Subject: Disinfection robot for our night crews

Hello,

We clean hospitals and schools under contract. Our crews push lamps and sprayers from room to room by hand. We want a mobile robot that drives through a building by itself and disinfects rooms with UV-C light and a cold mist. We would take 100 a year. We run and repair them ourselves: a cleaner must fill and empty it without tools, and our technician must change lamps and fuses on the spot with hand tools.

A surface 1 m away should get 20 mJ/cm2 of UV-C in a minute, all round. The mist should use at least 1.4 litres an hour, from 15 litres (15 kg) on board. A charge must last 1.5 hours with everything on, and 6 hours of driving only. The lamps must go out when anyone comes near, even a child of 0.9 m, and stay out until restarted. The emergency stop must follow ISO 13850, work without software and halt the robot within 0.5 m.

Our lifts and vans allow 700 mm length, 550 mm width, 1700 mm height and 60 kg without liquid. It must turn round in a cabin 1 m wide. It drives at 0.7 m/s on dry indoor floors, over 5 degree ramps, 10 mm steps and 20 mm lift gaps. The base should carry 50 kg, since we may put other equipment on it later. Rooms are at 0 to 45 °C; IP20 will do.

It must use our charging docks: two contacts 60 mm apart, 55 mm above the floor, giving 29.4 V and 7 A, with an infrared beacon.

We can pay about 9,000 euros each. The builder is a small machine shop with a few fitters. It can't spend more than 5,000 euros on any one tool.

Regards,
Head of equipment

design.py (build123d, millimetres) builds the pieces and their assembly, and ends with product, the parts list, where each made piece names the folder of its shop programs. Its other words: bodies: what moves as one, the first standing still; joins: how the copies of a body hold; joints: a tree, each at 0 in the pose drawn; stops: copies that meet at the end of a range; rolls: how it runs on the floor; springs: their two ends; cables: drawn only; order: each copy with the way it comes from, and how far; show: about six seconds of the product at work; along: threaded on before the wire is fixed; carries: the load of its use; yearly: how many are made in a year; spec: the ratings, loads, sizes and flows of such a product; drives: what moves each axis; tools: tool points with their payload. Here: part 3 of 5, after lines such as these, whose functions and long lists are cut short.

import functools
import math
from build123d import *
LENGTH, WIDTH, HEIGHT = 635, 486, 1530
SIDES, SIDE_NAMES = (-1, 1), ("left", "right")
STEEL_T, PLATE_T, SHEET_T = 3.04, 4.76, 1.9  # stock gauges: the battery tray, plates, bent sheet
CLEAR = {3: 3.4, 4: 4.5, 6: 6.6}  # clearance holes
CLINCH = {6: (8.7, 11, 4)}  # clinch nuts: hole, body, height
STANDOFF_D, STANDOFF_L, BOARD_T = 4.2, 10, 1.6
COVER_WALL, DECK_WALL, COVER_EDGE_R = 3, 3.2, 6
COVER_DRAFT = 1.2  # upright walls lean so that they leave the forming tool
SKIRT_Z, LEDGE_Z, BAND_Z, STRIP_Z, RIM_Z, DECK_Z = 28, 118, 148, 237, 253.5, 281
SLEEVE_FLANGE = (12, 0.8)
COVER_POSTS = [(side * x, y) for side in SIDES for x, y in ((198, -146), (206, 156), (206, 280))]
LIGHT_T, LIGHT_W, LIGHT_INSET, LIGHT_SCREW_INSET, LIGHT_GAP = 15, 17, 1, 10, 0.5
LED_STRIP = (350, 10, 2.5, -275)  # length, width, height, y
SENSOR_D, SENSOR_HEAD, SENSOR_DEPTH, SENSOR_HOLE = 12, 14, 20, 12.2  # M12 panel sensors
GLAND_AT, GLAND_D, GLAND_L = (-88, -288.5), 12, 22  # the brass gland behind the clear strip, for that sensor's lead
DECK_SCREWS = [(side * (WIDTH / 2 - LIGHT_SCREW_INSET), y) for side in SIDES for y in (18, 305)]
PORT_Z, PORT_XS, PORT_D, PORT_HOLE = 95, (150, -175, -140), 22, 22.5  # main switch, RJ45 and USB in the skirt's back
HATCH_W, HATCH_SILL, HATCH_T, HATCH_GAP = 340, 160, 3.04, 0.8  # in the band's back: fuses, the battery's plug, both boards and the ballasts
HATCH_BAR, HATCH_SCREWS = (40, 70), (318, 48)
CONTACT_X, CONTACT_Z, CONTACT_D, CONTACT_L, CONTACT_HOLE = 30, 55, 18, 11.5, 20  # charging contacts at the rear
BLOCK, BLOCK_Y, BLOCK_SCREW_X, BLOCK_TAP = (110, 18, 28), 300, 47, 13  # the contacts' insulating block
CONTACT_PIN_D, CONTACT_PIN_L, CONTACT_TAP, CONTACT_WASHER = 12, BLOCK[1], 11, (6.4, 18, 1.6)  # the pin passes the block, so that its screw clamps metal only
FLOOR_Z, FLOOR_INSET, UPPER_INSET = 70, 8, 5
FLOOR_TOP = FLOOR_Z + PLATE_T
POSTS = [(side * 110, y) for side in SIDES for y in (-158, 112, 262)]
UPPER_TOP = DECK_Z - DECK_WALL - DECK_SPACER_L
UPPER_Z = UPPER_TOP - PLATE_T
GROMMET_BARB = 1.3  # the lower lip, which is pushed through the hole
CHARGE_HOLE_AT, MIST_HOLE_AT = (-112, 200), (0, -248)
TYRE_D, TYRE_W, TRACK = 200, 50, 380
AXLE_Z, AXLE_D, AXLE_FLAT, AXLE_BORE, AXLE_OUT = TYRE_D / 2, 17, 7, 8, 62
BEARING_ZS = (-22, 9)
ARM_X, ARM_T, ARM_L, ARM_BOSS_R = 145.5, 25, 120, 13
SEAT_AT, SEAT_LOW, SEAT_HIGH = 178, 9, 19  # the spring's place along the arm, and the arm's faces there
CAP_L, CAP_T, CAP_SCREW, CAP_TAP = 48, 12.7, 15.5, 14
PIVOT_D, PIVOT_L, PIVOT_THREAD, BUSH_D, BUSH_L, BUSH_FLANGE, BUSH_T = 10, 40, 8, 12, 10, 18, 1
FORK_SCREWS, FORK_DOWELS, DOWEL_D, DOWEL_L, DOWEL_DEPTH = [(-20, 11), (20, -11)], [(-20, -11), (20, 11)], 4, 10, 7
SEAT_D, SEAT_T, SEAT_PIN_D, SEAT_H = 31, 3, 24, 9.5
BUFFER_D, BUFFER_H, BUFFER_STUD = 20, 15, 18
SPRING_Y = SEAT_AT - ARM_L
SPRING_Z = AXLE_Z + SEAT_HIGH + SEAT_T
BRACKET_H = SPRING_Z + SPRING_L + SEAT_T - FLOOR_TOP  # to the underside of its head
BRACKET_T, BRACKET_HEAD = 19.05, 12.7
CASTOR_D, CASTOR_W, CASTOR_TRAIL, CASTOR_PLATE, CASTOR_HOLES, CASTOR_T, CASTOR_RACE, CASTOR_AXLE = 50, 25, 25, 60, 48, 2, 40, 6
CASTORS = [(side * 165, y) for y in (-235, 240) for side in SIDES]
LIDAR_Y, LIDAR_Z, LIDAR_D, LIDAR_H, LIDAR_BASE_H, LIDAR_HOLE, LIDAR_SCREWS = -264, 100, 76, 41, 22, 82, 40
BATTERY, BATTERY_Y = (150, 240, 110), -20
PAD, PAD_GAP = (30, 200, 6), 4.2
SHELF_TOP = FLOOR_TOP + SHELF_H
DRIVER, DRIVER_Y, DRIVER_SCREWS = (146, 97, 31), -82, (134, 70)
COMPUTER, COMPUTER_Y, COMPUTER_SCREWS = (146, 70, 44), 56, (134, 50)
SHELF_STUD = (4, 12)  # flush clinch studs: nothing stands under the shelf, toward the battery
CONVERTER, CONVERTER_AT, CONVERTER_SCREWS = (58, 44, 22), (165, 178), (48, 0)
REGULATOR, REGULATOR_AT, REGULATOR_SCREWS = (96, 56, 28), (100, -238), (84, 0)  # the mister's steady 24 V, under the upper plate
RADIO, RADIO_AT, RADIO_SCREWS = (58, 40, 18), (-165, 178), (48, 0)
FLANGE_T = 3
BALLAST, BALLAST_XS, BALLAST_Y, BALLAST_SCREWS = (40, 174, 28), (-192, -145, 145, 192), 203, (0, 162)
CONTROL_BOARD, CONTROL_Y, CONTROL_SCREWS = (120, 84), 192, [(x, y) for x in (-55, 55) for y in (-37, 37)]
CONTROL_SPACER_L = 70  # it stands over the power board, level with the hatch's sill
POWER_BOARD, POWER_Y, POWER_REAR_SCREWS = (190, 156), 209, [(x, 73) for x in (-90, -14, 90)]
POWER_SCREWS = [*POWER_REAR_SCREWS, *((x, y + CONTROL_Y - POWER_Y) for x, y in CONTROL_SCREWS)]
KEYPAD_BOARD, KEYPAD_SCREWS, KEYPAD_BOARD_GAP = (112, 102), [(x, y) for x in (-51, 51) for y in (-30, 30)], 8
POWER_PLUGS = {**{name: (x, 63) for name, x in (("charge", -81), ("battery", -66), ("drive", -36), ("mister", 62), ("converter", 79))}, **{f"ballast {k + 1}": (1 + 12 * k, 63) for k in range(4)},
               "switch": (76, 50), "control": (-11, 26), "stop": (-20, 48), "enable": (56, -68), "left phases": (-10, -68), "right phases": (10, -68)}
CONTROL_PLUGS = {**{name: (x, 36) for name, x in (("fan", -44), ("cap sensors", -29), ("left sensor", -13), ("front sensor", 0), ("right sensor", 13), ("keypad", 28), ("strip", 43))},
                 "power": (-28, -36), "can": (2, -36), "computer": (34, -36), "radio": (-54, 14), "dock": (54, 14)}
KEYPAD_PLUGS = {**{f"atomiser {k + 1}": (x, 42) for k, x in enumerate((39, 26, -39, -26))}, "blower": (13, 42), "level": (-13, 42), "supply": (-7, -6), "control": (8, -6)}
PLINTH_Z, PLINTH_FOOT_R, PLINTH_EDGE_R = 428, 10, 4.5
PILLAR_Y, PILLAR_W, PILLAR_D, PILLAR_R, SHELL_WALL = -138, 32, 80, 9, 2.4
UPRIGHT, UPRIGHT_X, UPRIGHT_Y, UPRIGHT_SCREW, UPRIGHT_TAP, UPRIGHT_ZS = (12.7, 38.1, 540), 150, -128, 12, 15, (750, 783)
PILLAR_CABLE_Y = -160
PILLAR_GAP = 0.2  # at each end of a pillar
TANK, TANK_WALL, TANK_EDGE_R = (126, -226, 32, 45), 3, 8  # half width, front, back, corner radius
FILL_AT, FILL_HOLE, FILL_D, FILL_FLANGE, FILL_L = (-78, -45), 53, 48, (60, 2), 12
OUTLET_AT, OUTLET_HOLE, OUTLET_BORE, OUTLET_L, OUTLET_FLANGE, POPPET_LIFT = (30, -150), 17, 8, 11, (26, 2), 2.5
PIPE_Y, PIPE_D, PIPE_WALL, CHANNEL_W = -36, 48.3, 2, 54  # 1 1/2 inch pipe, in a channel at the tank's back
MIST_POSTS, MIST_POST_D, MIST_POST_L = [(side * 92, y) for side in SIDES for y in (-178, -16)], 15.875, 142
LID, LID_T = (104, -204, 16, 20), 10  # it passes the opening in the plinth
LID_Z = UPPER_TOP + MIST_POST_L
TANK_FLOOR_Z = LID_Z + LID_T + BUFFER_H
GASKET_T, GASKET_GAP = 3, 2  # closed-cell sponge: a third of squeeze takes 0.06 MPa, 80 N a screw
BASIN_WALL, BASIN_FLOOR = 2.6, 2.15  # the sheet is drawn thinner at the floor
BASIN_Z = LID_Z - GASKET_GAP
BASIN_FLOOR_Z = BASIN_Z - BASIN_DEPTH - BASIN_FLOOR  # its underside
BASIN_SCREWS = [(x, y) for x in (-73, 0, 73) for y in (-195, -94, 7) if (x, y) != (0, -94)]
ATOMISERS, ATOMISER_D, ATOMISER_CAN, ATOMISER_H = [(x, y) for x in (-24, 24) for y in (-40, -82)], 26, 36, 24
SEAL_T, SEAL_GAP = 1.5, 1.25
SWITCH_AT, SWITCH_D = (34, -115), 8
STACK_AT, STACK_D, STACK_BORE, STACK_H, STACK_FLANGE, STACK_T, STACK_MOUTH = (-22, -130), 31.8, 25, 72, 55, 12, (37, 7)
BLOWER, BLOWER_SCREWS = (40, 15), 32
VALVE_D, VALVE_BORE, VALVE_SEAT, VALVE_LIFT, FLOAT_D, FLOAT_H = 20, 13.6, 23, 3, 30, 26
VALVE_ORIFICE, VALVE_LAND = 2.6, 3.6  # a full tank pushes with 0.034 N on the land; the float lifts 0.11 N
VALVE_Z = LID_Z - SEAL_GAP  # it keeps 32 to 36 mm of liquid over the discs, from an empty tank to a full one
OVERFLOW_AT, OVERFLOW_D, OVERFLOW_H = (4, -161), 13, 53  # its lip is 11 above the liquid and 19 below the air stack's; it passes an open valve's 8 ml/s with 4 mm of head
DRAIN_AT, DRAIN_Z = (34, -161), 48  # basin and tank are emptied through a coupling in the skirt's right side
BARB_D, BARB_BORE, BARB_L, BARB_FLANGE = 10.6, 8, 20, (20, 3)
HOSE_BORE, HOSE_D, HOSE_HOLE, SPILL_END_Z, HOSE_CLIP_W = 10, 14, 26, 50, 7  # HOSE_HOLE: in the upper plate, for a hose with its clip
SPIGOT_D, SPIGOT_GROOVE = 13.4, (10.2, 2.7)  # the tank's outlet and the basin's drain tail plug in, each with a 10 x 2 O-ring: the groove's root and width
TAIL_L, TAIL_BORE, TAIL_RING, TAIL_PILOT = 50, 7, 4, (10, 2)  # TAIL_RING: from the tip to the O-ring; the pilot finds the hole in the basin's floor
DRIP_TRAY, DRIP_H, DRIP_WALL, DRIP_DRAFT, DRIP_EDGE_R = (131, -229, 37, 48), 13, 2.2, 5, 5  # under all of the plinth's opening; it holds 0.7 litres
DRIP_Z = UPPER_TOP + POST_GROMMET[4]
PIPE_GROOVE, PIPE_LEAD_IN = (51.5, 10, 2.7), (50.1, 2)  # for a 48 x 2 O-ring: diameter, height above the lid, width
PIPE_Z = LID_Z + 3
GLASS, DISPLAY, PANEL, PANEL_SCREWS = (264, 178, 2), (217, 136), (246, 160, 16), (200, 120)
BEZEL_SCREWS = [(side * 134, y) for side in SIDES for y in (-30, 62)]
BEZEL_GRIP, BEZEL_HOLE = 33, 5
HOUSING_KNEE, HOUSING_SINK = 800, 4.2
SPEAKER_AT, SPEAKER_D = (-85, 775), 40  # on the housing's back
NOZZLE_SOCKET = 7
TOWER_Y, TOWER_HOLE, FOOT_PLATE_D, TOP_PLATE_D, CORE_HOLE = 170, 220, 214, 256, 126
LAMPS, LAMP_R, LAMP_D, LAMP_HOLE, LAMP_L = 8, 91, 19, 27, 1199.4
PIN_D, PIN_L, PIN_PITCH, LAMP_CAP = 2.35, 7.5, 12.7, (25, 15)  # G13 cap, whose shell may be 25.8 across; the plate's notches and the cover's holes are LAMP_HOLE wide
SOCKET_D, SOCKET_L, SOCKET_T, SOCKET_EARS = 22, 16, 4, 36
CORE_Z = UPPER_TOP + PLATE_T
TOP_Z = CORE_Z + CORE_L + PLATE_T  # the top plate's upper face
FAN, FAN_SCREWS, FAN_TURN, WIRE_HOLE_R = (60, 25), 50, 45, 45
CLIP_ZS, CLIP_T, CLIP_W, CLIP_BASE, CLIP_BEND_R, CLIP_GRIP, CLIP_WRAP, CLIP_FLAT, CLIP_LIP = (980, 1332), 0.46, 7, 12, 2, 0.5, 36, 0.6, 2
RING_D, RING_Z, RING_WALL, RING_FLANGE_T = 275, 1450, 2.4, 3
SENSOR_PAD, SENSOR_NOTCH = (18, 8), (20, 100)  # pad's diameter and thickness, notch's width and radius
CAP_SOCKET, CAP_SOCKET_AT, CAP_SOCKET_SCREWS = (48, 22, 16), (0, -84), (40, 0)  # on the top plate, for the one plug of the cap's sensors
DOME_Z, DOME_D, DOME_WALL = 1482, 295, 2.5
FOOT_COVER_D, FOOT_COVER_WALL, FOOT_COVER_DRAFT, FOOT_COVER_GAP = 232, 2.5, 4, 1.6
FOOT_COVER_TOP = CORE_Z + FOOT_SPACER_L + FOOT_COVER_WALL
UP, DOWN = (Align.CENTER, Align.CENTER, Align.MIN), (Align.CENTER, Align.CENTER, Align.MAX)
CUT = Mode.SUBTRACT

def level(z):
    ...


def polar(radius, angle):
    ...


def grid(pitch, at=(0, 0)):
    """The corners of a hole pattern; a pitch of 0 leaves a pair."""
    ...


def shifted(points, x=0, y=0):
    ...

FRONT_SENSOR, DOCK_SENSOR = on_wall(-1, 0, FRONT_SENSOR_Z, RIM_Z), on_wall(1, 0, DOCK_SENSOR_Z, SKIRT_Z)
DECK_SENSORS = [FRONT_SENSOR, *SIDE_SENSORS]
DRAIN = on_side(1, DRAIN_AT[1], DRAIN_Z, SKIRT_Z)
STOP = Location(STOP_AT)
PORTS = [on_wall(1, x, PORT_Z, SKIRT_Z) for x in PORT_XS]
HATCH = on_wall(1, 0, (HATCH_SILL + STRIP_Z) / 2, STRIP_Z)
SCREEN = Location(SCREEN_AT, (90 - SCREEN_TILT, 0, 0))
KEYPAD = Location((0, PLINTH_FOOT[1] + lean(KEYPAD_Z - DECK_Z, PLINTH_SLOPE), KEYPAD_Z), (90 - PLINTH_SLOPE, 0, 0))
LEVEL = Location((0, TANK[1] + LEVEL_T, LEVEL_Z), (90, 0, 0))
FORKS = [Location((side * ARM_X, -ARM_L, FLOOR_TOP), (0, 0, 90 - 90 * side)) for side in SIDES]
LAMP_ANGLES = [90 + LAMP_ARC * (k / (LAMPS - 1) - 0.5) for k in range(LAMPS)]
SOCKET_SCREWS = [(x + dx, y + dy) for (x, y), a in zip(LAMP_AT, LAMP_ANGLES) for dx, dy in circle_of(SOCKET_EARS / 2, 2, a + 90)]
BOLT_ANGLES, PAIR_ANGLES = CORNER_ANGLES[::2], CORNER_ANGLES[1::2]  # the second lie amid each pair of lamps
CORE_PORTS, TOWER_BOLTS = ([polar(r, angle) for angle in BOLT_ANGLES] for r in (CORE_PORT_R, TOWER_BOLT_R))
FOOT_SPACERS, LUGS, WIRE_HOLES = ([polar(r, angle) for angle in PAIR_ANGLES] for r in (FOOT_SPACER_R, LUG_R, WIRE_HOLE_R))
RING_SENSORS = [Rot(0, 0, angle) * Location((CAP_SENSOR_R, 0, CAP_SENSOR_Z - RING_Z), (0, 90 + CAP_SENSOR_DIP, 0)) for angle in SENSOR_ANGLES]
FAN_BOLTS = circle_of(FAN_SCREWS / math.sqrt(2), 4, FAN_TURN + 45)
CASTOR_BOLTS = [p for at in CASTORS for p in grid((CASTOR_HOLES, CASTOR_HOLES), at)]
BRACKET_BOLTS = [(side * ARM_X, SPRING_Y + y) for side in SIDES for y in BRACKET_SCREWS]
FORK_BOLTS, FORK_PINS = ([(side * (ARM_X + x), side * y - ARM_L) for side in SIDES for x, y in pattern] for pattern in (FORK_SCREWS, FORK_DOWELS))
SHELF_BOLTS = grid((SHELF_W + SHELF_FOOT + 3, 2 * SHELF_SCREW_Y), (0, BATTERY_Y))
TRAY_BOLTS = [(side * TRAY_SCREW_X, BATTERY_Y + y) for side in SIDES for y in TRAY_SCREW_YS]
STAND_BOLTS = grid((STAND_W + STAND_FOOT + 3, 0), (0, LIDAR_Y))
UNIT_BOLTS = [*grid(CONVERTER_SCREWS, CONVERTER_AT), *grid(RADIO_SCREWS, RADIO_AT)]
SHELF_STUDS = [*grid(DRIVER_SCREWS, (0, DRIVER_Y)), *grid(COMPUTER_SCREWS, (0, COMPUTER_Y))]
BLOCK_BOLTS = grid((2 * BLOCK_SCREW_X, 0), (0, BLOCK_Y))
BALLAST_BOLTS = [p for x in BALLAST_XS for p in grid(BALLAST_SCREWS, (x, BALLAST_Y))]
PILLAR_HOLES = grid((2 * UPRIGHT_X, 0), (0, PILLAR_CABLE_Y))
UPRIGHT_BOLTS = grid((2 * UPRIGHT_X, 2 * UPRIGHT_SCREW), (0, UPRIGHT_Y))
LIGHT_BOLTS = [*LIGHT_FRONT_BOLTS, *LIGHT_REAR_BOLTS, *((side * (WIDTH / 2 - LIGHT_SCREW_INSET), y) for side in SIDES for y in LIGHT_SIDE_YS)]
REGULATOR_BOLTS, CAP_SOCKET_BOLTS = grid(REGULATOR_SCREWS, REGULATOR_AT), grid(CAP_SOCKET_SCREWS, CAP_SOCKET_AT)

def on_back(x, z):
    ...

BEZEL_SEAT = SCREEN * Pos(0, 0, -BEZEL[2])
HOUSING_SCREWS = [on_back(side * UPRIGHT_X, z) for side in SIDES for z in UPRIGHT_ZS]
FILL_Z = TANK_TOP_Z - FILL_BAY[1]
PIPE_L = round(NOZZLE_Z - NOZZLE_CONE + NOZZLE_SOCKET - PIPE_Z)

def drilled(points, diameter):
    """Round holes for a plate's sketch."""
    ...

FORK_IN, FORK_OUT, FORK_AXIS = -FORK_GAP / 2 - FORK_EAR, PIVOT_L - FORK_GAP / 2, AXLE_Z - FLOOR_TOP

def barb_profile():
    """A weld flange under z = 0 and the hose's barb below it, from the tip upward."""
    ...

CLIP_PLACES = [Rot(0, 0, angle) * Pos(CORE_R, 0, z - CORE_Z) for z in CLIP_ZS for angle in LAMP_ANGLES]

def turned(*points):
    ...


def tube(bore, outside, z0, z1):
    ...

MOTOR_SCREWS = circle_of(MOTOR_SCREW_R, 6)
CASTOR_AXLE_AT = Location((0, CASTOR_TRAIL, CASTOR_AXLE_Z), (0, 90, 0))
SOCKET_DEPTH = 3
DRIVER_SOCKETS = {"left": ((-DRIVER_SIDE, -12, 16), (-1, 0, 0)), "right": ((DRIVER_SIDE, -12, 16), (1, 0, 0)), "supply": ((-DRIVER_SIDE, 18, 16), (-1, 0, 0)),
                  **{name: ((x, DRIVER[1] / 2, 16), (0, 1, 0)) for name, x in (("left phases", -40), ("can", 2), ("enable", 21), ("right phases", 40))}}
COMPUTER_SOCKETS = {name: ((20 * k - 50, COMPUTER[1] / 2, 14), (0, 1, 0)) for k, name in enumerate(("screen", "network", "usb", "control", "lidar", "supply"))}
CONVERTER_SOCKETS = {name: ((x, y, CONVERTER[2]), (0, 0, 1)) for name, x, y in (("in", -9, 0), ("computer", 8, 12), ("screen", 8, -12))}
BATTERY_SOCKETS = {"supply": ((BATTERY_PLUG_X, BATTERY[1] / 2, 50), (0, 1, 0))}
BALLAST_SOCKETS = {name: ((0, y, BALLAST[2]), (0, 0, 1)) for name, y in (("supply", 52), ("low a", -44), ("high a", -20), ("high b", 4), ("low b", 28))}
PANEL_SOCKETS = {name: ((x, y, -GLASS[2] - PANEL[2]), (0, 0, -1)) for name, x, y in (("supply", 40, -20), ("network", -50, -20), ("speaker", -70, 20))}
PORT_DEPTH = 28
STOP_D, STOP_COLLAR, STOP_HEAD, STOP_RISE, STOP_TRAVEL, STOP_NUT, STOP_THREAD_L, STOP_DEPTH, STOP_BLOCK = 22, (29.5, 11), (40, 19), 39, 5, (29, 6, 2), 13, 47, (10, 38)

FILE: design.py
def make_stop_button_head():
    with BuildPart() as head:
        with Locations((0, 0, STOP_RISE)):
            Cylinder(STOP_HEAD[0] / 2, STOP_HEAD[1], align=DOWN)
        fillet(head.edges().group_by(Axis.Z)[-1], STOP_HEAD[1] / 2)
        fillet(head.edges().group_by(Axis.Z)[0], 1.5)
        with Locations((0, 0, STOP_COLLAR[1] - 0.8)):
            Cylinder(0.41 * STOP_D, STOP_RISE - STOP_COLLAR[1] - 2, align=UP)
        with BuildSketch(level(STOP_RISE)):  # arrows show the way to turn
            for angle in (0, 120, 240):
                SlotArc(CenterArc((0, 0), 0.19 * STOP_HEAD[0], angle, 60), 0.035 * STOP_HEAD[0])
                with Locations(Location(polar(0.19 * STOP_HEAD[0], angle), angle + 30)):
                    RegularPolygon(0.07 * STOP_HEAD[0], 3)
        extrude(amount=-0.7, mode=CUT)
    return head.part


def make_stop_button_nut():
    diameter, height, panel = STOP_NUT
    with BuildPart() as nut:
        with BuildSketch(level(-panel)):
            Circle(diameter / 2)
            Circle(STOP_D / 2, mode=CUT)
            with PolarLocations(diameter / 2, 12):
                Circle(0.05 * diameter, mode=CUT)
        extrude(amount=-height)
    return nut.part


def make_stop_button_contacts():
    width, length = STOP_BLOCK
    with BuildPart() as contacts:
        with BuildSketch(level(-STOP_THREAD_L)):
            RectangleRounded(STOP_COLLAR[0], STOP_COLLAR[0], 2)
        extrude(amount=-6)
        with Locations(*[(x, y, -STOP_DEPTH) for x, y in grid((width, 0))]):
            Box(width - 0.3, length, STOP_DEPTH - STOP_THREAD_L - 6, align=UP)
        with Locations(*[(x, y, 8 - STOP_DEPTH) for x, y in grid(STOP_BLOCK)]):  # the wires go in at the blocks' ends
            Box(4.5, 12, 4.5, mode=CUT)
        with Locations(*[(x, y, -STOP_DEPTH) for x, y in grid((width, length - 10))]):  # terminal screws, sunk
            Cylinder(3.25, 6, mode=CUT)
            with Locations((0, 0, 1)):
                Cylinder(2.75, 2.4, align=UP)
                Box(5.5, 1, 1.6, mode=CUT)
    return contacts.part


def make_light_strip():
    with BuildPart() as leds:
        Box(*LED_STRIP[:2], 1, align=DOWN)
        with GridLocations(LED_STRIP[0] / 12, 0, 12, 1):
            Box(5, 5, LED_STRIP[2], align=DOWN)
    return leds.part


def make_uv_lamp():
    """A quartz tube with a G13 cap at each end; z = 0 is the lower cap's face."""
    r = LAMP_D / 2
    with BuildPart() as lamp:
        Cylinder(r, LAMP_L, align=UP)
        with Locations((0, 0, 0), (0, 0, LAMP_L - LAMP_CAP[1])):
            Cylinder(LAMP_CAP[0] / 2, LAMP_CAP[1], align=UP)
        with Locations(*[(0, side * PIN_PITCH / 2, z) for side in SIDES for z in (0, LAMP_L)]):
            Cylinder(PIN_D / 2, 2 * PIN_L)
    return lamp.part


def make_lamp_socket():
    """Its flange's face toward the body lies on z = 0; the lamp's pins push in from +Z."""
    with BuildPart() as socket:
        with BuildSketch():
            SlotCenterToCenter(SOCKET_EARS, 9, rotation=90)
            Circle(SOCKET_D / 2 + 2)
            add(drilled(grid((0, SOCKET_EARS)), CLEAR[3]), mode=CUT)
        extrude(amount=SOCKET_T)
        Cylinder(SOCKET_D / 2, SOCKET_L, align=DOWN)
        with Locations(*[(0, side * PIN_PITCH / 2, SOCKET_T) for side in SIDES]):
            CounterSinkHole(PIN_D / 2 + 0.05, PIN_D / 2 + 0.8, PIN_L + 2, 90)
    return socket.part


def axial_fan(size, screws):
    side, depth = size
    with BuildPart() as fan:
        with BuildSketch():
            RectangleRounded(side, side, 3)
            Circle(side / 2 - 1.5, mode=CUT)
            add(drilled(grid((screws, screws)), CLEAR[3]), mode=CUT)
        extrude(amount=depth)
        Cylinder(0.23 * side, depth - 1, align=UP)
        with PolarLocations(0.35 * side, 4):  # struts
            Box(0.3 * side, 2, 2, align=UP)
        with PolarLocations(0.33 * side, 7):  # blades
            with Locations(Location((0, 0, depth / 2 + 1), (40, 0, 0))):
                Box(0.24 * side, 1, 0.6 * depth)
    return fan.part


def make_tower_fan():
    return axial_fan(FAN, FAN_SCREWS)


def make_mist_blower():
    return axial_fan(BLOWER, BLOWER_SCREWS)


# ================================================================ bought wet parts
def make_atomiser():
    """Its can hangs under z = 0; the 20 mm disc lies in the cup of its threaded neck."""
    can, neck = ATOMISER_CAN / 2, ATOMISER_D / 2
    return turned((0, -ATOMISER_H), (can, -ATOMISER_H), (can, 0), (neck, 0), (neck, 11), (10.5, 11), (10, 7), (0, 7))


def make_level_switch():
    """Stands on z = 0 inside the basin, with its float on the stem."""
    return turned((0, -12), (SWITCH_D / 2, -12), (SWITCH_D / 2, 0), (8, 0), (8, 4), (3, 4), (3, 16), (9, 16), (9, 32), (3, 32), (3, 40), (5, 40), (5, 41), (0, 41))


VALVE_TOP, VALVE_BRIDGE = TANK_FLOOR_Z - VALVE_Z - OUTLET_FLANGE[1] - 0.5, 5

POPPET_FOOT = POPPET_LIFT - OUTLET_L  # shut, the stem ends flush with the outlet


def make_float_valve_body():
    """Its shoulder bears on a seal under the lid at z = 0; the tank's outlet plugs in above, and the float hangs in the cage below the seat."""
    cage, foot = FLOAT_D / 2 + 0.3, -VALVE_SEAT - VALVE_LIFT - FLOAT_H
    with BuildPart() as body:
        add(turned((VALVE_BORE / 2 + 0.8, VALVE_TOP), (VALVE_D / 2, VALVE_TOP), (VALVE_D / 2, 0), (cage + 2, 0), (cage + 2, foot - 2), (10, foot - 2), (10, foot), (cage, foot), (cage, -4),
                   (5, -4), (5, 5 - VALVE_SEAT), (VALVE_LAND / 2, -VALVE_SEAT), (VALVE_ORIFICE / 2, -VALVE_SEAT), (VALVE_ORIFICE / 2, 3 - VALVE_SEAT), (2.5, 5 - VALVE_SEAT),
                   (2.5, -1), (VALVE_BORE / 2, -1), (VALVE_BORE / 2, VALVE_TOP - 1.2)))
        with Locations((0, 0, -VALVE_SEAT - 6)):
            with PolarLocations(cage, 4):
                Box(8, 10, 30, mode=CUT)
        with Locations((0, 0, VALVE_BRIDGE)):  # its pin pushes the tank's poppet open
            Box(2.4, VALVE_BORE + 1, 2, align=DOWN)
            Cylinder(1.1, TANK_FLOOR_Z + POPPET_FOOT - VALVE_Z - VALVE_BRIDGE, align=UP)
    return body.part


def make_valve_float():
    return turned((0, 0), (FLOAT_D / 2, 0), (FLOAT_D / 2, FLOAT_H - 3), (6, FLOAT_H), (0, FLOAT_H))


OUTLET_GROOVE_Z = -7.5


def make_tank_outlet():
    """Welded under the tank at z = 0, which is also the poppet's seat."""
    r, bore, z, (flange, thickness), (root, width) = SPIGOT_D / 2, OUTLET_BORE / 2, OUTLET_GROOVE_Z, OUTLET_FLANGE, SPIGOT_GROOVE
    with BuildPart() as outlet:
        add(turned((bore, 0), (flange / 2, 0), (flange / 2, -thickness), (r, -thickness), (r, z + width / 2), (root / 2, z + width / 2), (root / 2, z - width / 2), (r, z - width / 2),
                   (r, 1 - OUTLET_L), (r - 1, -OUTLET_L), (bore, -OUTLET_L)))
        with Locations((0, 0, -2)):  # the stem's guide
            Box(3, OUTLET_BORE + 1, 5, align=DOWN)
        Hole(1.05)
    return outlet.part


def make_outlet_poppet():
    """Held open by the float valve; its spring shuts it in the first 2.5 mm of the tank's lift, 1.3 mm before the O-ring leaves its bore."""
    head = OUTLET_BORE / 2 + 1.2
    return turned((0, POPPET_FOOT), (1, POPPET_FOOT), (1, POPPET_LIFT), (head, POPPET_LIFT), (head, POPPET_LIFT + 2), (0, POPPET_LIFT + 2))


def make_tray_barb():
    """Welded under the drip tray at z = 0."""
    return turned(*barb_profile(), (BARB_BORE / 2, 0))


def make_drain_coupling():
    """Shut until the drain hose is plugged in from outside; its rim bears on z = 0."""
    with BuildPart() as coupling:
        add(turned(*[(r, z + BARB_FLANGE[1] - PORT_DEPTH) for r, z in barb_profile()[:4]], (PORT_D / 2, -PORT_DEPTH), (PORT_D / 2, 0), (13.5, 0), (12.5, 2), (6, 2), (6, -12), (0, -12),
                   (0, -14), (BARB_BORE / 2, -14)))
    return coupling.part


DUCKBILL_GRIP = 14


def make_duckbill():
    """Lets liquid out of the overflow pipe and keeps the mist in; it is stretched over the barb, whose tip lies on z = 0."""
    with BuildPart() as valve:
        with BuildSketch():
            Circle(HOSE_D / 2)
        with BuildSketch(level(-16)):
            Ellipse(HOSE_D / 2, 1)
        loft()
        add(tube(HOSE_BORE, HOSE_D, 0, DUCKBILL_GRIP))
    return valve.part


DRIP_FLOOR = DRIP_Z + DRIP_WALL
SPILL_HOSE_Z, DROP_HOSE_Z = DRIP_Z - BARB_FLANGE[1] - 1, DRIP_FLOOR - BARB_FLANGE[1] - 1
ELBOW_BODY = 9  # from the corner to each hose's end
DRAIN_HOSE_END = DRAIN * Pos(0, 0, -PORT_DEPTH - 1)
DRAIN_HOSE_L = (DRAIN_HOSE_END.position.X - DRAIN_AT[0]) / Plane(DRAIN).z_dir.X - ELBOW_BODY
DRAIN_HOSE_START = DRAIN_HOSE_END * Pos(0, 0, -DRAIN_HOSE_L)
ELBOW_Z = (DRAIN_HOSE_START * Pos(0, 0, -ELBOW_BODY)).position.Z


def make_spill_hose():
    return tube(HOSE_BORE, HOSE_D, SPILL_END_Z, SPILL_HOSE_Z)


def make_drop_hose():
    return tube(HOSE_BORE, HOSE_D, ELBOW_Z + ELBOW_BODY, DROP_HOSE_Z)


def make_drain_hose():
    return tube(HOSE_BORE, HOSE_D, 0, DRAIN_HOSE_L)


def make_drain_elbow():
    """One barb points up, the other at the drain coupling."""
    legs = [Location(), Rot(0, 90 - COVER_DRAFT, 0)]
    with BuildPart() as elbow:
        Box(2 * ELBOW_BODY - 3, HOSE_D, 2 * ELBOW_BODY - 3)
        with Locations(*legs):
            Cylinder(BARB_D / 2, ELBOW_BODY + BARB_L - 3, align=UP)
        with Locations(*[leg * Pos(0, 0, -BARB_BORE / 2 + 1) for leg in legs]):
            Cylinder(BARB_BORE / 2, 2 * BARB_L, align=UP, mode=CUT)
    return elbow.part


def make_hose_clip():
    with BuildPart() as clip:
        Cylinder(HOSE_D / 2 + 0.5, HOSE_CLIP_W)
        with Locations((0, -HOSE_D / 2 - 1)):  # the pinched ear
            Box(5, 3, HOSE_CLIP_W)
        Hole(HOSE_D / 2 - 0.2)
    return clip.part


def make_fill_neck():
    """Welded on the floor of the tank's bay at z = 0; its thread lies inside the tank, and two slots let the last air out."""
    (flange, thickness), r, outside = FILL_FLANGE, FILL_D / 2, FILL_HOLE / 2 - 0.5
    with BuildPart() as neck:
        add(turned((r, thickness), (flange / 2, thickness), (flange / 2, 0), (outside, 0), (outside, thickness - FILL_L), (r, thickness - FILL_L)))
        with Locations((0, 0, -TANK_WALL)):
            Box(2 * FILL_HOLE, 3, FILL_L, align=DOWN, mode=CUT)
    return neck.part


def make_fill_cap():
    """A flush plug with a sunk bar for the fingers; its rim bears on z = 0."""
    r, rim = FILL_D / 2, FILL_FLANGE[0] / 2 - 2
    with BuildPart() as cap:
        add(turned((0, -FILL_L), (r, -FILL_L), (r, 0), (rim, 0), (rim, 1), (rim - 1, 2), (r - 2, 2), (r - 2, 2 - FILL_L), (0, 2 - FILL_L)))
        with Locations((0, 0, 2)):
            Box(FILL_D - 2, 5, FILL_L, align=DOWN)
        Hole(0.6)  # its vent
    return cap.part


# ================================================================ standard parts
def screw(thread, length, head, key):
    """head: its outline from the shank outward and up; key: across the flats of its socket."""
    tip = 0.11 * thread
    with BuildPart() as piece:
        add(turned((0, -length), (thread / 2 - tip, -length), (thread / 2, tip - length), (thread / 2, 0), *head, (0, head[-1][1])))
        with BuildSketch(level(head[-1][1])):
            RegularPolygon(key / 2, 6, major_radius=False)
        extrude(amount=-0.55 * head[-1][1], mode=CUT)
    return piece.part


@functools.cache
def make_cap_screw(length):
    return screw(6, length, [(5, 0), (5, 5.4), (4.5, 6)], 5)  # ISO 4762 M6


@functools.cache
def make_button_screw(thread, length):
    r, height, key = {3: (2.85, 1.65, 2), 4: (3.8, 2.2, 2.5), 6: (5.25, 3.3, 4)}[thread]  # ISO 7380
    return screw(thread, length, [(r, 0), (r, 0.15 * height), (0.9 * r, 0.4 * height), (0.48 * r, height)], key)


@functools.cache
def make_tapping_screw(length):
    with BuildPart() as piece:
        add(turned((0, -length), (0.3, -length), (1.45, 2.3 - length), (1.45, 0), (2.75, 0), (2.75, 1.4), (1.8, 2.4), (0, 2.4)))
        with Locations(*[Location((0, 0, 2.4), (0, 0, angle)) for angle in (0, 90)]):
            Box(3, 0.7, 2.4, mode=CUT)
    return piece.part


def make_shoulder_screw():
    """ISO 7379; the shoulder's end lies on z = 0."""
    r, neck, top = PIVOT_D / 2, 3.125, PIVOT_L + 7
    with BuildPart() as piece:
        add(turned((0, -13), (3.25, -13), (PIVOT_THREAD / 2, -12.25), (PIVOT_THREAD / 2, -2.8), (neck, -2.8), (neck, 0), (r - 0.3, 0), (r, 0.3), (r, PIVOT_L - 2), (r - 0.3, PIVOT_L - 2), (r - 0.3, PIVOT_L),
                   (8, PIVOT_L), (8, top - 0.64), (7.36, top), (0, top)))
        with BuildSketch(level(top)):
            RegularPolygon(2.5, 6, major_radius=False)
        extrude(amount=-4.2, mode=CUT)
    return piece.part


def make_flanged_bush():
    r, bore = BUSH_D / 2, PIVOT_D / 2 + 0.03  # E10 once pressed in
    return turned((bore, BUSH_T - BUSH_L), (r - 0.45, BUSH_T - BUSH_L), (r, BUSH_T - BUSH_L + 0.8), (r, 0), (BUSH_FLANGE / 2, 0), (BUSH_FLANGE / 2, BUSH_T), (bore, BUSH_T))


def make_dowel():
    r = DOWEL_D / 2
    return turned((0, 0), (r - 0.4, 0), (r, 0.4), (r, DOWEL_L - 0.4), (r - 0.4, DOWEL_L), (0, DOWEL_L))


def make_rubber_buffer():
    with BuildPart() as buffer:
        Cylinder(BUFFER_D / 2, BUFFER_H, align=UP)
        Cylinder(3, BUFFER_STUD, align=DOWN)
    return buffer.part


@functools.cache
def make_nut(thread, flats, height):
    with BuildPart() as nut:
        with BuildSketch():
            RegularPolygon(flats / 2, 6, major_radius=False)
            Circle(thread / 2, mode=CUT)
        extrude(amount=height)
    return nut.part


@functools.cache
def make_clinch_nut(thread):
    shank, body, height = CLINCH[thread]
    return turned((thread / 2, -0.9), (shank / 2, -0.9), (shank / 2, 0), (body / 2, 0), (body / 2, height), (thread / 2, height))


def make_clinch_stud():
    r, length = SHELF_STUD[0] / 2, SHELF_STUD[1]
    return turned((0, 0), (r, 0), (r, length - 0.48), (r - 0.45, length), (0, length))


def make_lock_nut():
    with BuildPart() as nut:  # ISO 10511 M4
        add(make_nut(4, 7, 3.2))
        add(turned((2, 3.2), (3.3, 3.2), (2.8, 5), (2, 5)))
    return nut.part


def make_board_standoff():
    return tube(3, STANDOFF_D, 0, STANDOFF_L)


@functools.cache
def make_spacer(length):
    r = 3.245
    with BuildPart() as spacer:
        add(turned((0, -6), (1.2, -6), (1.5, -5.7), (1.5, -0.75), (1.175, -0.75), (1.175, 0), (r - 0.44, 0), (r, 0.44), (r, length - 0.44), (r - 0.44, length), (1.5, length), (1.5, length - 6), (0, length - 6)))
        with BuildSketch():
            RegularPolygon(2.75, 6, major_radius=False, rotation=30)
        extrude(amount=length, both=True, mode=Mode.INTERSECT)
    return spacer.part


@functools.cache
def make_insert(thread, length):
    return tube(thread, thread + 1, -length, 0)


@functools.cache
def make_o_ring(bore):
    with BuildPart() as ring:
        Torus(bore / 2 + 1, 1)
    return ring.part


@functools.cache
def make_flat_seal(bore, outside):
    return tube(bore, outside, 0, SEAL_T)


def make_flanged_sleeve(bore, outside, length):
    flange, thickness = SLEEVE_FLANGE
    return turned((bore / 2, -length), (outside / 2, -length), (outside / 2, 0), (flange / 2, 0), (flange / 2, thickness), (bore / 2, thickness))


def make_contact_washer():
    bore, outside, thickness = CONTACT_WASHER  # ISO 7093
    return tube(bore, outside, -thickness, 0)


def make_ring_terminal():
    with BuildPart() as terminal:
        with BuildSketch():
            Circle(6)
            Rectangle(20, 6, align=(Align.MIN, Align.CENTER))
            Circle(3.2, mode=CUT)
        extrude(amount=0.8)
        with Locations(Location((15, 0, 3), (0, 90, 0))):
            Cylinder(2.9, 10)
    return terminal.part


def make_grommet(bore, hole, flange, groove, lip):
    """The plate's upper face lies on z = 0."""
    with BuildPart() as grommet:
        Cylinder(flange / 2, lip, align=UP)
        with Locations((0, 0, -groove)):
            Cylinder(hole / 2 + GROMMET_BARB, lip, align=DOWN)
        fillet(grommet.edges(), 0.4 * lip)
        Cylinder(hole / 2, groove, align=DOWN)
        Hole(bore / 2)
        fillet(grommet.edges().filter_by(GeomType.CIRCLE).filter_by(lambda e: abs(e.radius - bore / 2) < 0.01), 0.2 * lip)
    return grommet.part


# ================================================================ where the copies stand
def above(points, z):
    """Upright at each point: a screw there goes in from above."""
    return [Pos(x, y, z) for x, y in points]


def below(points, z):
    return [Location((x, y, z), (180, 0, 0)) for x, y in points]


def within(frames, *places):
    return [frame * place for frame in frames for place in places]


FLIP = Rot(180, 0, 0)
MOTORS = [Pos(side * TRACK / 2, 0, AXLE_Z) * Rot(0, 0, 90 - 90 * side) * Rot(0, 90, 0) for side in SIDES]
ARMS = [Location(Plane((side * ARM_X - ARM_T / 2, -ARM_L, AXLE_Z), (0, 1, 0), (1, 0, 0))) for side in SIDES]
SPRINGS = [(side * ARM_X, SPRING_Y) for side in SIDES]
BRACKETS = [Location(Plane((x - BRACKET_T / 2, y, FLOOR_TOP), (0, 1, 0), (1, 0, 0))) for x, y in SPRINGS]
BRACKET_Z = FLOOR_TOP + BRACKET_H
CASTOR_TOPS = above(CASTORS, FLOOR_Z)
TOWER = [Pos(0, TOWER_Y)]
LAMP_PLACES = [Pos(0, TOWER_Y) * Rot(0, 0, angle) * Pos(LAMP_R, 0) for angle in LAMP_ANGLES]
CLIPS = within([Pos(0, TOWER_Y, CORE_Z)], *CLIP_PLACES)
CARRIER_AT = KEYPAD * Location((0, 0, -DECK_WALL), (0, 180, 0))
KEYPAD_BOARD_AT = CARRIER_AT * Pos(0, 0, KEYPAD_BOARD_GAP)
POWER_AT, CONTROL_AT = Pos(0, POWER_Y, FLOOR_Z + STANDOFF_L), Pos(0, CONTROL_Y, FLOOR_Z + STANDOFF_L + BOARD_T + CONTROL_SPACER_L)
DRIVER_AT, COMPUTER_AT, BATTERY_AT = Pos(0, DRIVER_Y, SHELF_TOP), Pos(0, COMPUTER_Y, SHELF_TOP), Pos(0, BATTERY_Y, FLOOR_Z)
BALLASTS = [Location((x, BALLAST_Y, UPPER_Z), (0, 180, 0)) for x in BALLAST_XS]
BLOCK_BACK = BLOCK_Y - BLOCK[1] / 2
TERMINALS = [Location(Plane((side * CONTACT_X, BLOCK_BACK - CONTACT_WASHER[2], CONTACT_Z), (-1, 0, 0), (0, -1, 0))) for side in SIDES]
CAP_SENSORS = within([Pos(0, TOWER_Y, RING_Z)], *RING_SENSORS)
BASIN_BED, LID_TOP, NOZZLE_AT = BASIN_FLOOR_Z + BASIN_FLOOR, LID_Z + LID_T, Pos(0, PIPE_Y, PIPE_Z + PIPE_L - NOZZLE_SOCKET)

AT = {
    "Floor plate": [Pos(0, 0, FLOOR_Z)],
    "Castor nut": above(CASTOR_BOLTS, FLOOR_TOP),
    "Power board standoff": above(shifted(POWER_SCREWS, y=POWER_Y), FLOOR_Z),
    "Grommet": above([CHARGE_HOLE_AT], FLOOR_TOP),
    "Castor plate": CASTOR_TOPS,
    "Castor fork": CASTOR_TOPS,
    "Castor wheel": within(CASTOR_TOPS, CASTOR_AXLE_AT),
    "Castor screw, thread lock": below(CASTOR_BOLTS, FLOOR_Z - CASTOR_T),
    "Frame post": above(POSTS, FLOOR_TOP),
    "Post foot screw, thread lock": below(POSTS, FLOOR_Z),
    "Post head screw, thread lock": above(POSTS, UPPER_TOP),
    "Cover post": above(COVER_POSTS, FLOOR_TOP),
    "Cover post screw, thread lock": below(COVER_POSTS, FLOOR_Z),
    "Pivot fork": FORKS,
    "Fork dowel": above(FORK_PINS, FLOOR_TOP + DOWEL_DEPTH - DOWEL_L),
    "Fork screw, thread lock": below(FORK_BOLTS, FLOOR_Z),
    "Pivot screw, thread lock": within(FORKS, Location((FORK_OUT - PIVOT_L, 0, FORK_AXIS), (0, 90, 0))),
    "Swing arm": ARMS,
    "Pivot bush": within(ARMS, FLIP, Pos(0, 0, ARM_T)),
    "Axle cap": above(grid((2 * ARM_X, 0)), AXLE_Z + AXLE_FLAT),
    "Axle cap screw": above(grid((2 * ARM_X, 2 * CAP_SCREW)), AXLE_Z + AXLE_FLAT + CAP_T),
    "Spring seat": [*above(SPRINGS, AXLE_Z + SEAT_HIGH), *below(SPRINGS, BRACKET_Z)],
    "Rebound buffer": below(SPRINGS, AXLE_Z + SEAT_LOW),
    "Bump buffer": below(SPRINGS, BRACKET_Z - SEAT_H),
    "Suspension spring": above(SPRINGS, SPRING_Z),
    "Spring bracket": BRACKETS,
    "Bracket screw, thread lock": below(BRACKET_BOLTS, FLOOR_Z),
    **{name: MOTORS for name in ("Tyre", "Motor rim", "Motor cover", "Motor rotor magnets", "Motor stator", "Motor winding", "Motor axle", "Motor encoder")},
    **{name: within(MOTORS, *[Pos(0, 0, z) for z in BEARING_ZS]) for name in ("Wheel bearing inner ring", "Wheel bearing outer ring")},
    "Motor cover screw": within(MOTORS, *below(MOTOR_SCREWS, 1.5 - TYRE_W / 2)),
    "Lidar bracket": [Pos(0, LIDAR_Y, FLOOR_TOP)],
    "Lidar base": [Pos(0, LIDAR_Y, LIDAR_Z)],
    "Lidar head": [Pos(0, LIDAR_Y, LIDAR_Z)],
    "Lidar screw": below(grid((LIDAR_SCREWS, LIDAR_SCREWS), (0, LIDAR_Y)), LIDAR_Z - SHEET_T),
    "Battery": [BATTERY_AT],
    "Battery tray": [BATTERY_AT * Pos(0, 0, -STEEL_T)],
    "Tray screw, nylon patch": below(TRAY_BOLTS, FLOOR_Z - STEEL_T),
    "Battery shelf": [Pos(0, BATTERY_Y, FLOOR_TOP)],
    "Battery pad": above(grid((PAD[0] + 20, 0), (0, BATTERY_Y)), SHELF_TOP - SHEET_T - PAD[2]),
    "Shelf stud": above(SHELF_STUDS, SHELF_TOP - SHEET_T),
    "Shelf nut": above(SHELF_STUDS, SHELF_TOP + FLANGE_T),
    "Sheet screw, thread lock": above([*SHELF_BOLTS, *STAND_BOLTS], FLOOR_TOP + SHEET_T),
    "Wheel driver": [DRIVER_AT],
    "Navigation computer": [COMPUTER_AT],
    "Converter": above([CONVERTER_AT], FLOOR_TOP),
    "Radio receiver": [Pos(*RADIO_AT, FLOOR_TOP)],
    "Unit screw, nylon patch": above(UNIT_BOLTS, FLOOR_TOP + FLANGE_T),
    "Power board": [POWER_AT],
    "Control board spacer": within([CONTROL_AT], *above(CONTROL_SCREWS, -CONTROL_SPACER_L)),
    "Control board": [CONTROL_AT],
    "Board screw": [*within([POWER_AT], *above(POWER_REAR_SCREWS, BOARD_T)), *within([CONTROL_AT], *above(CONTROL_SCREWS, BOARD_T))],
    "Contact block": [Location(Plane((0, BLOCK_BACK, FLOOR_Z - BLOCK[2] / 2), (-1, 0, 0), (0, 1, 0)))],
    "Block screw": above(BLOCK_BOLTS, FLOOR_TOP),
    "Charging contact": [Location((side * CONTACT_X, BLOCK_BACK + BLOCK[1], CONTACT_Z), (-90, 0, 0)) for side in SIDES],
    **{name: TERMINALS for name in ("Contact washer", "Ring terminal")},
    "Contact screw": within(TERMINALS, Pos(0, 0, 0.8)),
    **{name: [Pos()] for name in ("Skirt", "Band", "Deck", "Tank", "Screen housing")},
    "Cover sleeve": above(COVER_POSTS, BAND_Z + COVER_WALL),
    "Cover screw": above(COVER_POSTS, BAND_Z + COVER_WALL + SLEEVE_FLANGE[1]),
    "Hatch bar": within([HATCH], *[Location((side * HATCH_W / 2, 0, -COVER_WALL - PLATE_T), (0, 0, 90 - 90 * side)) for side in SIDES]),
    "Service hatch": [HATCH * Pos(0, 0, -COVER_WALL)],
    "Hatch screw, nylon patch": within([HATCH], *above(grid(HATCH_SCREWS), HATCH_T - COVER_WALL)),
    "Main switch": PORTS[:1],
    "Network port": PORTS[1:2],
    "USB port": PORTS[2:],
    "Drain coupling": [DRAIN],
    "Port nut": within([*PORTS, DRAIN], Pos(0, 0, -COVER_WALL) * FLIP),
    "Dock sensor": [DOCK_SENSOR],
    "Upper plate": [Pos(0, 0, UPPER_Z)],
    "Pillar grommet": above(PILLAR_HOLES, UPPER_TOP),
    "Mister grommet": above([MIST_HOLE_AT], UPPER_TOP),
    "Cable gland": below([GLAND_AT], UPPER_Z),
    "Gland nut": above([GLAND_AT], UPPER_TOP),
    "Tower nut": below(shifted(TOWER_BOLTS, y=TOWER_Y), UPPER_Z),
    "Front light bar": [Pos(0, 0, UPPER_Z - LIGHT_T)],
    "Rear light bar": [Pos(0, 0, UPPER_Z - LIGHT_T)],
    "Side light bar": [Location((side * (WIDTH / 2 - LIGHT_SCREW_INSET), 0, UPPER_Z - LIGHT_T * (1 + side) / 2), (0, 90 - 90 * side, 0)) for side in SIDES],
    "Light bar screw": below(LIGHT_BOLTS, UPPER_Z - LIGHT_T),
    "Light strip": [Pos(0, LED_STRIP[3], UPPER_Z)],
    "Ballast": BALLASTS,
    "Ballast screw, thread lock": below(BALLAST_BOLTS, UPPER_Z - FLANGE_T),
    "Mister regulator": [Location((*REGULATOR_AT, UPPER_Z), (0, 180, 0))],
    "Regulator screw, thread lock": below(REGULATOR_BOLTS, UPPER_Z - FLANGE_T),
    "Upright": above(grid((2 * UPRIGHT_X, 0), (0, UPRIGHT_Y)), UPPER_TOP),
    "Mist post": above(MIST_POSTS, UPPER_TOP),
    "Plate screw, thread lock": below([*UPRIGHT_BOLTS, *MIST_POSTS], UPPER_Z),
    "Deck spacer": above(DECK_SCREWS, UPPER_TOP),
    "Deck screw": above(DECK_SCREWS, DECK_Z),
    "Tank seal": [Pos(0, 0, PLINTH_Z)],
    "Keypad carrier": [CARRIER_AT],
    "Keypad insert": within([CARRIER_AT], *above(KEYPAD_SCREWS, KEYPAD_BOARD_GAP)),
    "Keypad pane": [KEYPAD * Pos(0, 0, -DECK_WALL)],
    "Keypad board": [KEYPAD_BOARD_AT],
    "Keypad screw": within([KEYPAD_BOARD_AT], *above(KEYPAD_SCREWS, BOARD_T)),
    "Basin": [Pos(0, 0, BASIN_Z)],
    "Basin gasket": [Pos(0, 0, LID_Z - (GASKET_GAP + GASKET_T) / 2)],
    "Basin lid": [Pos(0, 0, LID_Z)],
    "Basin ring": [Pos(0, 0, BASIN_Z - BASIN_WALL - STEEL_T)],
    "Basin sleeve": above(BASIN_SCREWS, LID_TOP),
    "Basin screw": above(BASIN_SCREWS, LID_TOP + SLEEVE_FLANGE[1]),
    "Overflow pipe": above([OVERFLOW_AT], BASIN_FLOOR_Z),
    "Overflow duckbill": above([OVERFLOW_AT], BASIN_FLOOR_Z - BARB_FLANGE[1] - BARB_L),
    "Drain tail": above([DRAIN_AT], BASIN_FLOOR_Z),
    "Drain O-ring": above([DRAIN_AT], BASIN_FLOOR_Z - TAIL_L + TAIL_RING),
    "Drip tray": [Pos(0, 0, DRIP_Z)],
    "Post grommet": above(MIST_POSTS, DRIP_FLOOR),
    "Tray barb": above([OVERFLOW_AT], DRIP_Z),
    "Spill hose": [Pos(*OVERFLOW_AT)],
    "Drain socket": above([DRAIN_AT], DRIP_FLOOR),
    "Drop hose": [Pos(*DRAIN_AT)],
    "Drain elbow": above([DRAIN_AT], ELBOW_Z),
    "Drain hose": [DRAIN_HOSE_START],
    "Hose clip": [Pos(*OVERFLOW_AT, SPILL_HOSE_Z - HOSE_CLIP_W), *[Pos(*DRAIN_AT, z) for z in (DROP_HOSE_Z - HOSE_CLIP_W, ELBOW_Z + ELBOW_BODY + HOSE_CLIP_W)],
                  DRAIN_HOSE_START * Pos(0, 0, HOSE_CLIP_W), DRAIN_HOSE_END * Pos(0, 0, -HOSE_CLIP_W)],
    "Air stack": above([STACK_AT], BASIN_FLOOR_Z),
    "Mist blower": below([STACK_AT], BASIN_FLOOR_Z - STACK_T),
    "Blower screw": below(grid((BLOWER_SCREWS, BLOWER_SCREWS), STACK_AT), BASIN_FLOOR_Z - STACK_T - BLOWER[1]),
    "Atomiser": above(ATOMISERS, BASIN_FLOOR_Z - SEAL_GAP),
    "Atomiser seal": above(ATOMISERS, BASIN_FLOOR_Z - (SEAL_GAP + SEAL_T) / 2),
    "Atomiser nut": above(ATOMISERS, BASIN_BED),
    "Level switch": above([SWITCH_AT], BASIN_BED + SEAL_GAP),
    "Level switch seal": above([SWITCH_AT], BASIN_BED + (SEAL_GAP - SEAL_T) / 2),
    "Level switch nut": below([SWITCH_AT], BASIN_FLOOR_Z),
    "Float valve body": above([OUTLET_AT], VALVE_Z),
    "Valve seal": above([OUTLET_AT], LID_Z - (SEAL_GAP + SEAL_T) / 2),
    "Valve float": above([OUTLET_AT], VALVE_Z - VALVE_SEAT - VALVE_LIFT - FLOAT_H),
    "Valve nut": above([OUTLET_AT], LID_TOP),
    "Pipe socket": [Pos(0, PIPE_Y, LID_TOP)],
    "Pipe O-ring": [Pos(0, PIPE_Y, LID_TOP + PIPE_GROOVE[1] + PIPE_GROOVE[2] / 2)],
    "Tank buffer": above(MIST_POSTS, LID_TOP),
    "Level window": [LEVEL],
    **{name: above([OUTLET_AT], TANK_FLOOR_Z) for name in ("Tank outlet", "Outlet poppet")},
    "Outlet O-ring": above([OUTLET_AT], TANK_FLOOR_Z + OUTLET_GROOVE_Z),
    "Fill neck": above([FILL_AT], FILL_Z),
    "Fill cap": above([FILL_AT], FILL_Z + FILL_FLANGE[1]),
    "Mist pipe": [Pos(0, PIPE_Y, PIPE_Z)],
    "Nozzle": [NOZZLE_AT],
    "Left pillar": [Pos(-UPRIGHT_X, PILLAR_Y, PLINTH_Z + PILLAR_GAP)],
    "Right pillar": [Pos(UPRIGHT_X, PILLAR_Y, PLINTH_Z + PILLAR_GAP)],
    "Housing sleeve": within(HOUSING_SCREWS, Pos(0, 0, -HOUSING_SINK)),
    "Housing screw": within(HOUSING_SCREWS, Pos(0, 0, SLEEVE_FLANGE[1] - HOUSING_SINK)),
    "Speaker": [on_back(*SPEAKER_AT) * Pos(0, 0, -SHELL_WALL)],
    **{name: [STOP] for name in ("Emergency stop body", "Emergency stop head", "Emergency stop contacts")},
    "Emergency stop nut": [STOP * Pos(0, 0, STOP_NUT[2] - SHELL_WALL - 0.1)],  # run up against the printed ledge, whose underside ends on a whole layer
    "Screen bezel": [SCREEN],
    "Bezel insert": within([BEZEL_SEAT], *below(BEZEL_SCREWS, 0)),
    "Bezel screw": within([BEZEL_SEAT], *below(BEZEL_SCREWS, -BEZEL_GRIP)),
    "Touch screen": [SCREEN],
    "Screen screw": within([BEZEL_SEAT], *below(grid(PANEL_SCREWS), 0)),
    "Tower core": [Pos(0, TOWER_Y, CORE_Z)],
    "Foot plate": [Pos(0, TOWER_Y, UPPER_TOP)],
    "Core foot screw, thread lock": within(TOWER, *below(CORE_PORTS, UPPER_TOP)),
    "Tower screw, thread lock": within(TOWER, *above(TOWER_BOLTS, CORE_Z)),
    "Lower lamp socket": within(LAMP_PLACES, Pos(0, 0, CORE_Z)),

    "Lower socket screw": within(TOWER, *above(SOCKET_SCREWS, CORE_Z + SOCKET_T)),
    "Foot spacer": within(TOWER, *above(FOOT_SPACERS, CORE_Z)),
    **{name: [Pos(0, TOWER_Y, DECK_Z + FOOT_COVER_GAP)] for name in ("Foot cover", "Rim seal")},
    "Core seal": [Pos(0, TOWER_Y, FOOT_COVER_TOP)],
    "Lamp boot": within(LAMP_PLACES, Pos(0, 0, FOOT_COVER_TOP)),
    "Foot cover screw": within(TOWER, *above(FOOT_SPACERS, FOOT_COVER_TOP)),
    "Lamp clip": CLIPS,
    "Clip screw": within(CLIPS, Location((CLIP_T, 0, 0), (0, 90, 0))),
    "Top plate": [Pos(0, TOWER_Y, TOP_Z - PLATE_T)],
    "Core head screw, thread lock": within(TOWER, *above(CORE_PORTS, TOP_Z)),
    "Wire grommet": within(TOWER, *above(WIRE_HOLES, TOP_Z)),
    "Tower fan": [Pos(0, TOWER_Y, TOP_Z) * Rot(0, 0, FAN_TURN)],
    "Fan screw": within(TOWER, *above(FAN_BOLTS, TOP_Z + FAN[1])),
    "Cap socket": within(TOWER, Pos(*CAP_SOCKET_AT, TOP_Z)),
    "Cap socket screw": within(TOWER, *above(CAP_SOCKET_BOLTS, TOP_Z + FLANGE_T)),
    "Person sensor": [*CAP_SENSORS, *DECK_SENSORS],
    "Sensor nut": [*within(CAP_SENSORS, Pos(0, 0, -SENSOR_PAD[1]) * FLIP), *within(DECK_SENSORS, Pos(0, 0, -DECK_WALL) * FLIP), DOCK_SENSOR * Pos(0, 0, -COVER_WALL) * FLIP],
    "UV lamp": within(LAMP_PLACES, Pos(0, 0, CORE_Z + SOCKET_T)),
    "Upper lamp socket": within(LAMP_PLACES, Pos(0, 0, TOP_Z + SOCKET_T) * FLIP),
    "Upper socket screw": within(TOWER, *above(SOCKET_SCREWS, TOP_Z + SOCKET_T)),
    "Cap ring": [Pos(0, TOWER_Y, RING_Z)],
    "Cap insert": within(TOWER, *below(LUGS, TOP_Z)),
    "Cap dome": [Pos(0, TOWER_Y, DOME_Z)],
    "Cap screw": within(TOWER, *below(LUGS, TOP_Z - PLATE_T)),
}


# ================================================================ cables
def socket(frame, row, off=30):
    """The floor of a unit's socket, and a point straight out from it."""
    point, way = map(Vector, row)
    return [(frame * Pos(point + way * d)).position for d in (-SOCKET_DEPTH, off)]


def plug(frame, at, off=30, pin=0):
    """A plug on a board, or its pin so far along Y, and a point straight above it."""
    return [(frame * Pos(at[0], at[1] + pin, BOARD_T + d)).position for d in (0, off)]


def at_height(point, z):
    return Vector(point.X, point.Y, z)


def rising(start, z):
    """An upright end, carried on to the height z."""
    return [start[0], at_height(start[0], z)]


def cable(d, colour, *corners, bodies=()):
    """Straight runs between the corners, joined by bends of four diameters' radius; bodies carry the first points."""
    corners = [Vector(*c) if isinstance(c, tuple) else c for c in corners]
    ways = [(b - a).normalized() for a, b in zip(corners, corners[1:])]
    points = [(corners[0], ways[0])]
    for corner, before, after in zip(corners[1:], ways, ways[1:]):
        half, radius = math.radians(before.get_angle(after)) / 2, 4 * d
        if half > 0.01:
            crown = corner + (after - before).normalized() * radius * (1 / math.cos(half) - 1)
            points += [(corner - before * radius * math.tan(half), before), *[(crown, (before + after).normalized())] * (half > 0.4), (corner + after * radius * math.tan(half), after)]
    points.append((corners[-1], ways[-1]))
    owners = [*bodies, *["frame"] * len(points)]
    return {"d": d, "finish": f"{colour} rubber", "through": [[body, [round(v, 2) for v in point], [round(v, 4) for v in way]] for body, (point, way) in zip(owners, points)]}


def power(name, z, pin=0):
    return rising(plug(POWER_AT, POWER_PLUGS[name], pin=pin), z)


def control(name, z):
    return rising(plug(CONTROL_AT, CONTROL_PLUGS[name]), z)


def computer(name, off):
    return socket(COMPUTER_AT, COMPUTER_SOCKETS[name], off)


def driver(name, off):
    return socket(DRIVER_AT, DRIVER_SOCKETS[name], off)


def sensor(place, off):
    return [(place * Pos(0, 0, -SENSOR_DEPTH - d)).position for d in (0, off)]


def converter(name, z):
    return rising(socket(AT["Converter"][0], CONVERTER_SOCKETS[name]), z)


def keypad(name, off, z):
    """Out of the keypad board's back, then down to the height z."""
    start = plug(KEYPAD_BOARD_AT, KEYPAD_PLUGS[name], off)
    return [*start, at_height(start[1], z)]


def panel(name, off):
    return socket(SCREEN, PANEL_SOCKETS[name], off)


def port(k, off):
    return [(PORTS[k] * Pos(0, 0, -PORT_DEPTH - d)).position for d in (0, off)]


def aside(points, x=0, y=0, z=0):
    return [Vector(*p) + Vector(x, y, z) for p in points]


def pillar(side, low, high, x=0, y=0):
    return [(side * UPRIGHT_X + x, PILLAR_CABLE_Y + y, z) for z in (low, high)]


def tower(radius, angle, z, across=0):
    return (Pos(0, TOWER_Y, z) * Rot(0, 0, angle) * Pos(radius, across)).position


def core_run(angle, low, high, out, across, inward=9):
    """Up inside the core, and through the top plate's wire hole at that angle."""
    return [tower(WIRE_HOLE_R - inward + out, angle, low, across), tower(WIRE_HOLE_R + out, angle, high, across)]


def heavy_pairs():
    for sign, colour in ((-1, "red"), (1, "black")):
        pin = 3.6 * sign  # XT60
        z = FLOOR_Z + BATTERY_SOCKETS["supply"][0][2]
        yield cable(5, colour, *aside(socket(BATTERY_AT, BATTERY_SOCKETS["supply"], 20), x=-pin), (-70 - pin, 150, z), (-70 - pin, 240, z + pin), *power("battery", z + pin, pin)[::-1])
        yield cable(5, colour, *power("drive", 132 + pin, pin), (-36, 134, 132 + pin), (-90, 104, 204 + pin), *aside(driver("supply", 29), z=pin)[::-1])
        barrel = [(TERMINALS[sign > 0] * Pos(x, 0, 3)).position for x in (20, 36)]
        x, y = CHARGE_HOLE_AT[0], CHARGE_HOLE_AT[1] - 1.8 * sign
        yield cable(3.5, colour, *barrel, (barrel[1].X - 12, 262, CONTACT_Z - 6), (x + 20, y + 10, CONTACT_Z - 6), (x, y, CONTACT_Z - 6), (x, y, 112 + pin), *power("charge", 112 + pin, 2.5 * sign)[::-1])


def motor_leads():
    for side, name in zip(SIDES, ("left", "right")):
        yield cable(7, "black", (side * (TRACK / 2 - 8), 0, AXLE_Z), (side * 96, 0, AXLE_Z), (side * 104, 8, 170), *driver(name, 43)[::-1], bodies=[f"{name} arm"] * 2)
        yield cable(5, "orange", *driver(f"{name} phases", 14), (side * 40, 12, 240), (side * 40, 104, 240), (side * 20, 140, 190), *power(f"{name} phases", 140)[::-1])


def stop_leads():
    for k, (x, y) in enumerate(grid(STOP_BLOCK)):
        pin, apart = 2.5 * (k - 1.5), 1.8 * (k - 1.5)
        entry = [(STOP * Pos(x, y + d * math.copysign(1, y), 8 - STOP_DEPTH)).position for d in (-6, 11)]
        run = aside([(20, 246, 140), (84, 246, 140), (128, 136, 184), *pillar(1, 212, 752, y=1.8)], apart, apart, apart)
        under = [(entry[1].X, -112, 794), at_height(entry[1], 794)] if y > 0 else [at_height(entry[1], 780)]
        yield cable(2.5, "yellow", *power("stop", 126 + apart, pin), *run, (112, PILLAR_CABLE_Y + 2 + apart, 768 + apart), *under, *entry[::-1])


def lamp_leads():
    """Each ballast serves two lamps, with a lead to the foot and one to the head of each."""
    for k, (place, lamps) in enumerate(zip(BALLASTS, ((7, 6), (5, 4), (2, 3), (0, 1)))):
        outer = abs(BALLAST_XS[k]) > 160
        ends = {name: socket(place, row) for name, row in BALLAST_SOCKETS.items()}
        z = 150 + 12 * outer
        yield cable(4, "grey", *power(f"ballast {k + 1}", z), (math.copysign(110, BALLAST_XS[k]), 286, z), *rising(ends["supply"], z)[::-1])
        for key, lamp in zip("ab", lamps):
            angle = LAMP_ANGLES[lamp]
            foot = tower(LAMP_R, angle, CORE_Z - SOCKET_L)
            yield cable(3, "white", *rising(ends[f"low {key}"], 210 - 4 * outer), at_height(foot, 228), foot)
            head = tower(LAMP_R, angle, TOP_Z + SOCKET_T + SOCKET_L)
            low, high = 200 - 8 * outer - 4 * (key == "b"), TOP_Z + 40
            yield cable(3, "white", *rising(ends[f"high {key}"], low), *core_run(PAIR_ANGLES[lamp // 2], low, high, 0, 3.2 * SIDES[lamp % 2]), at_height(head, high), head)
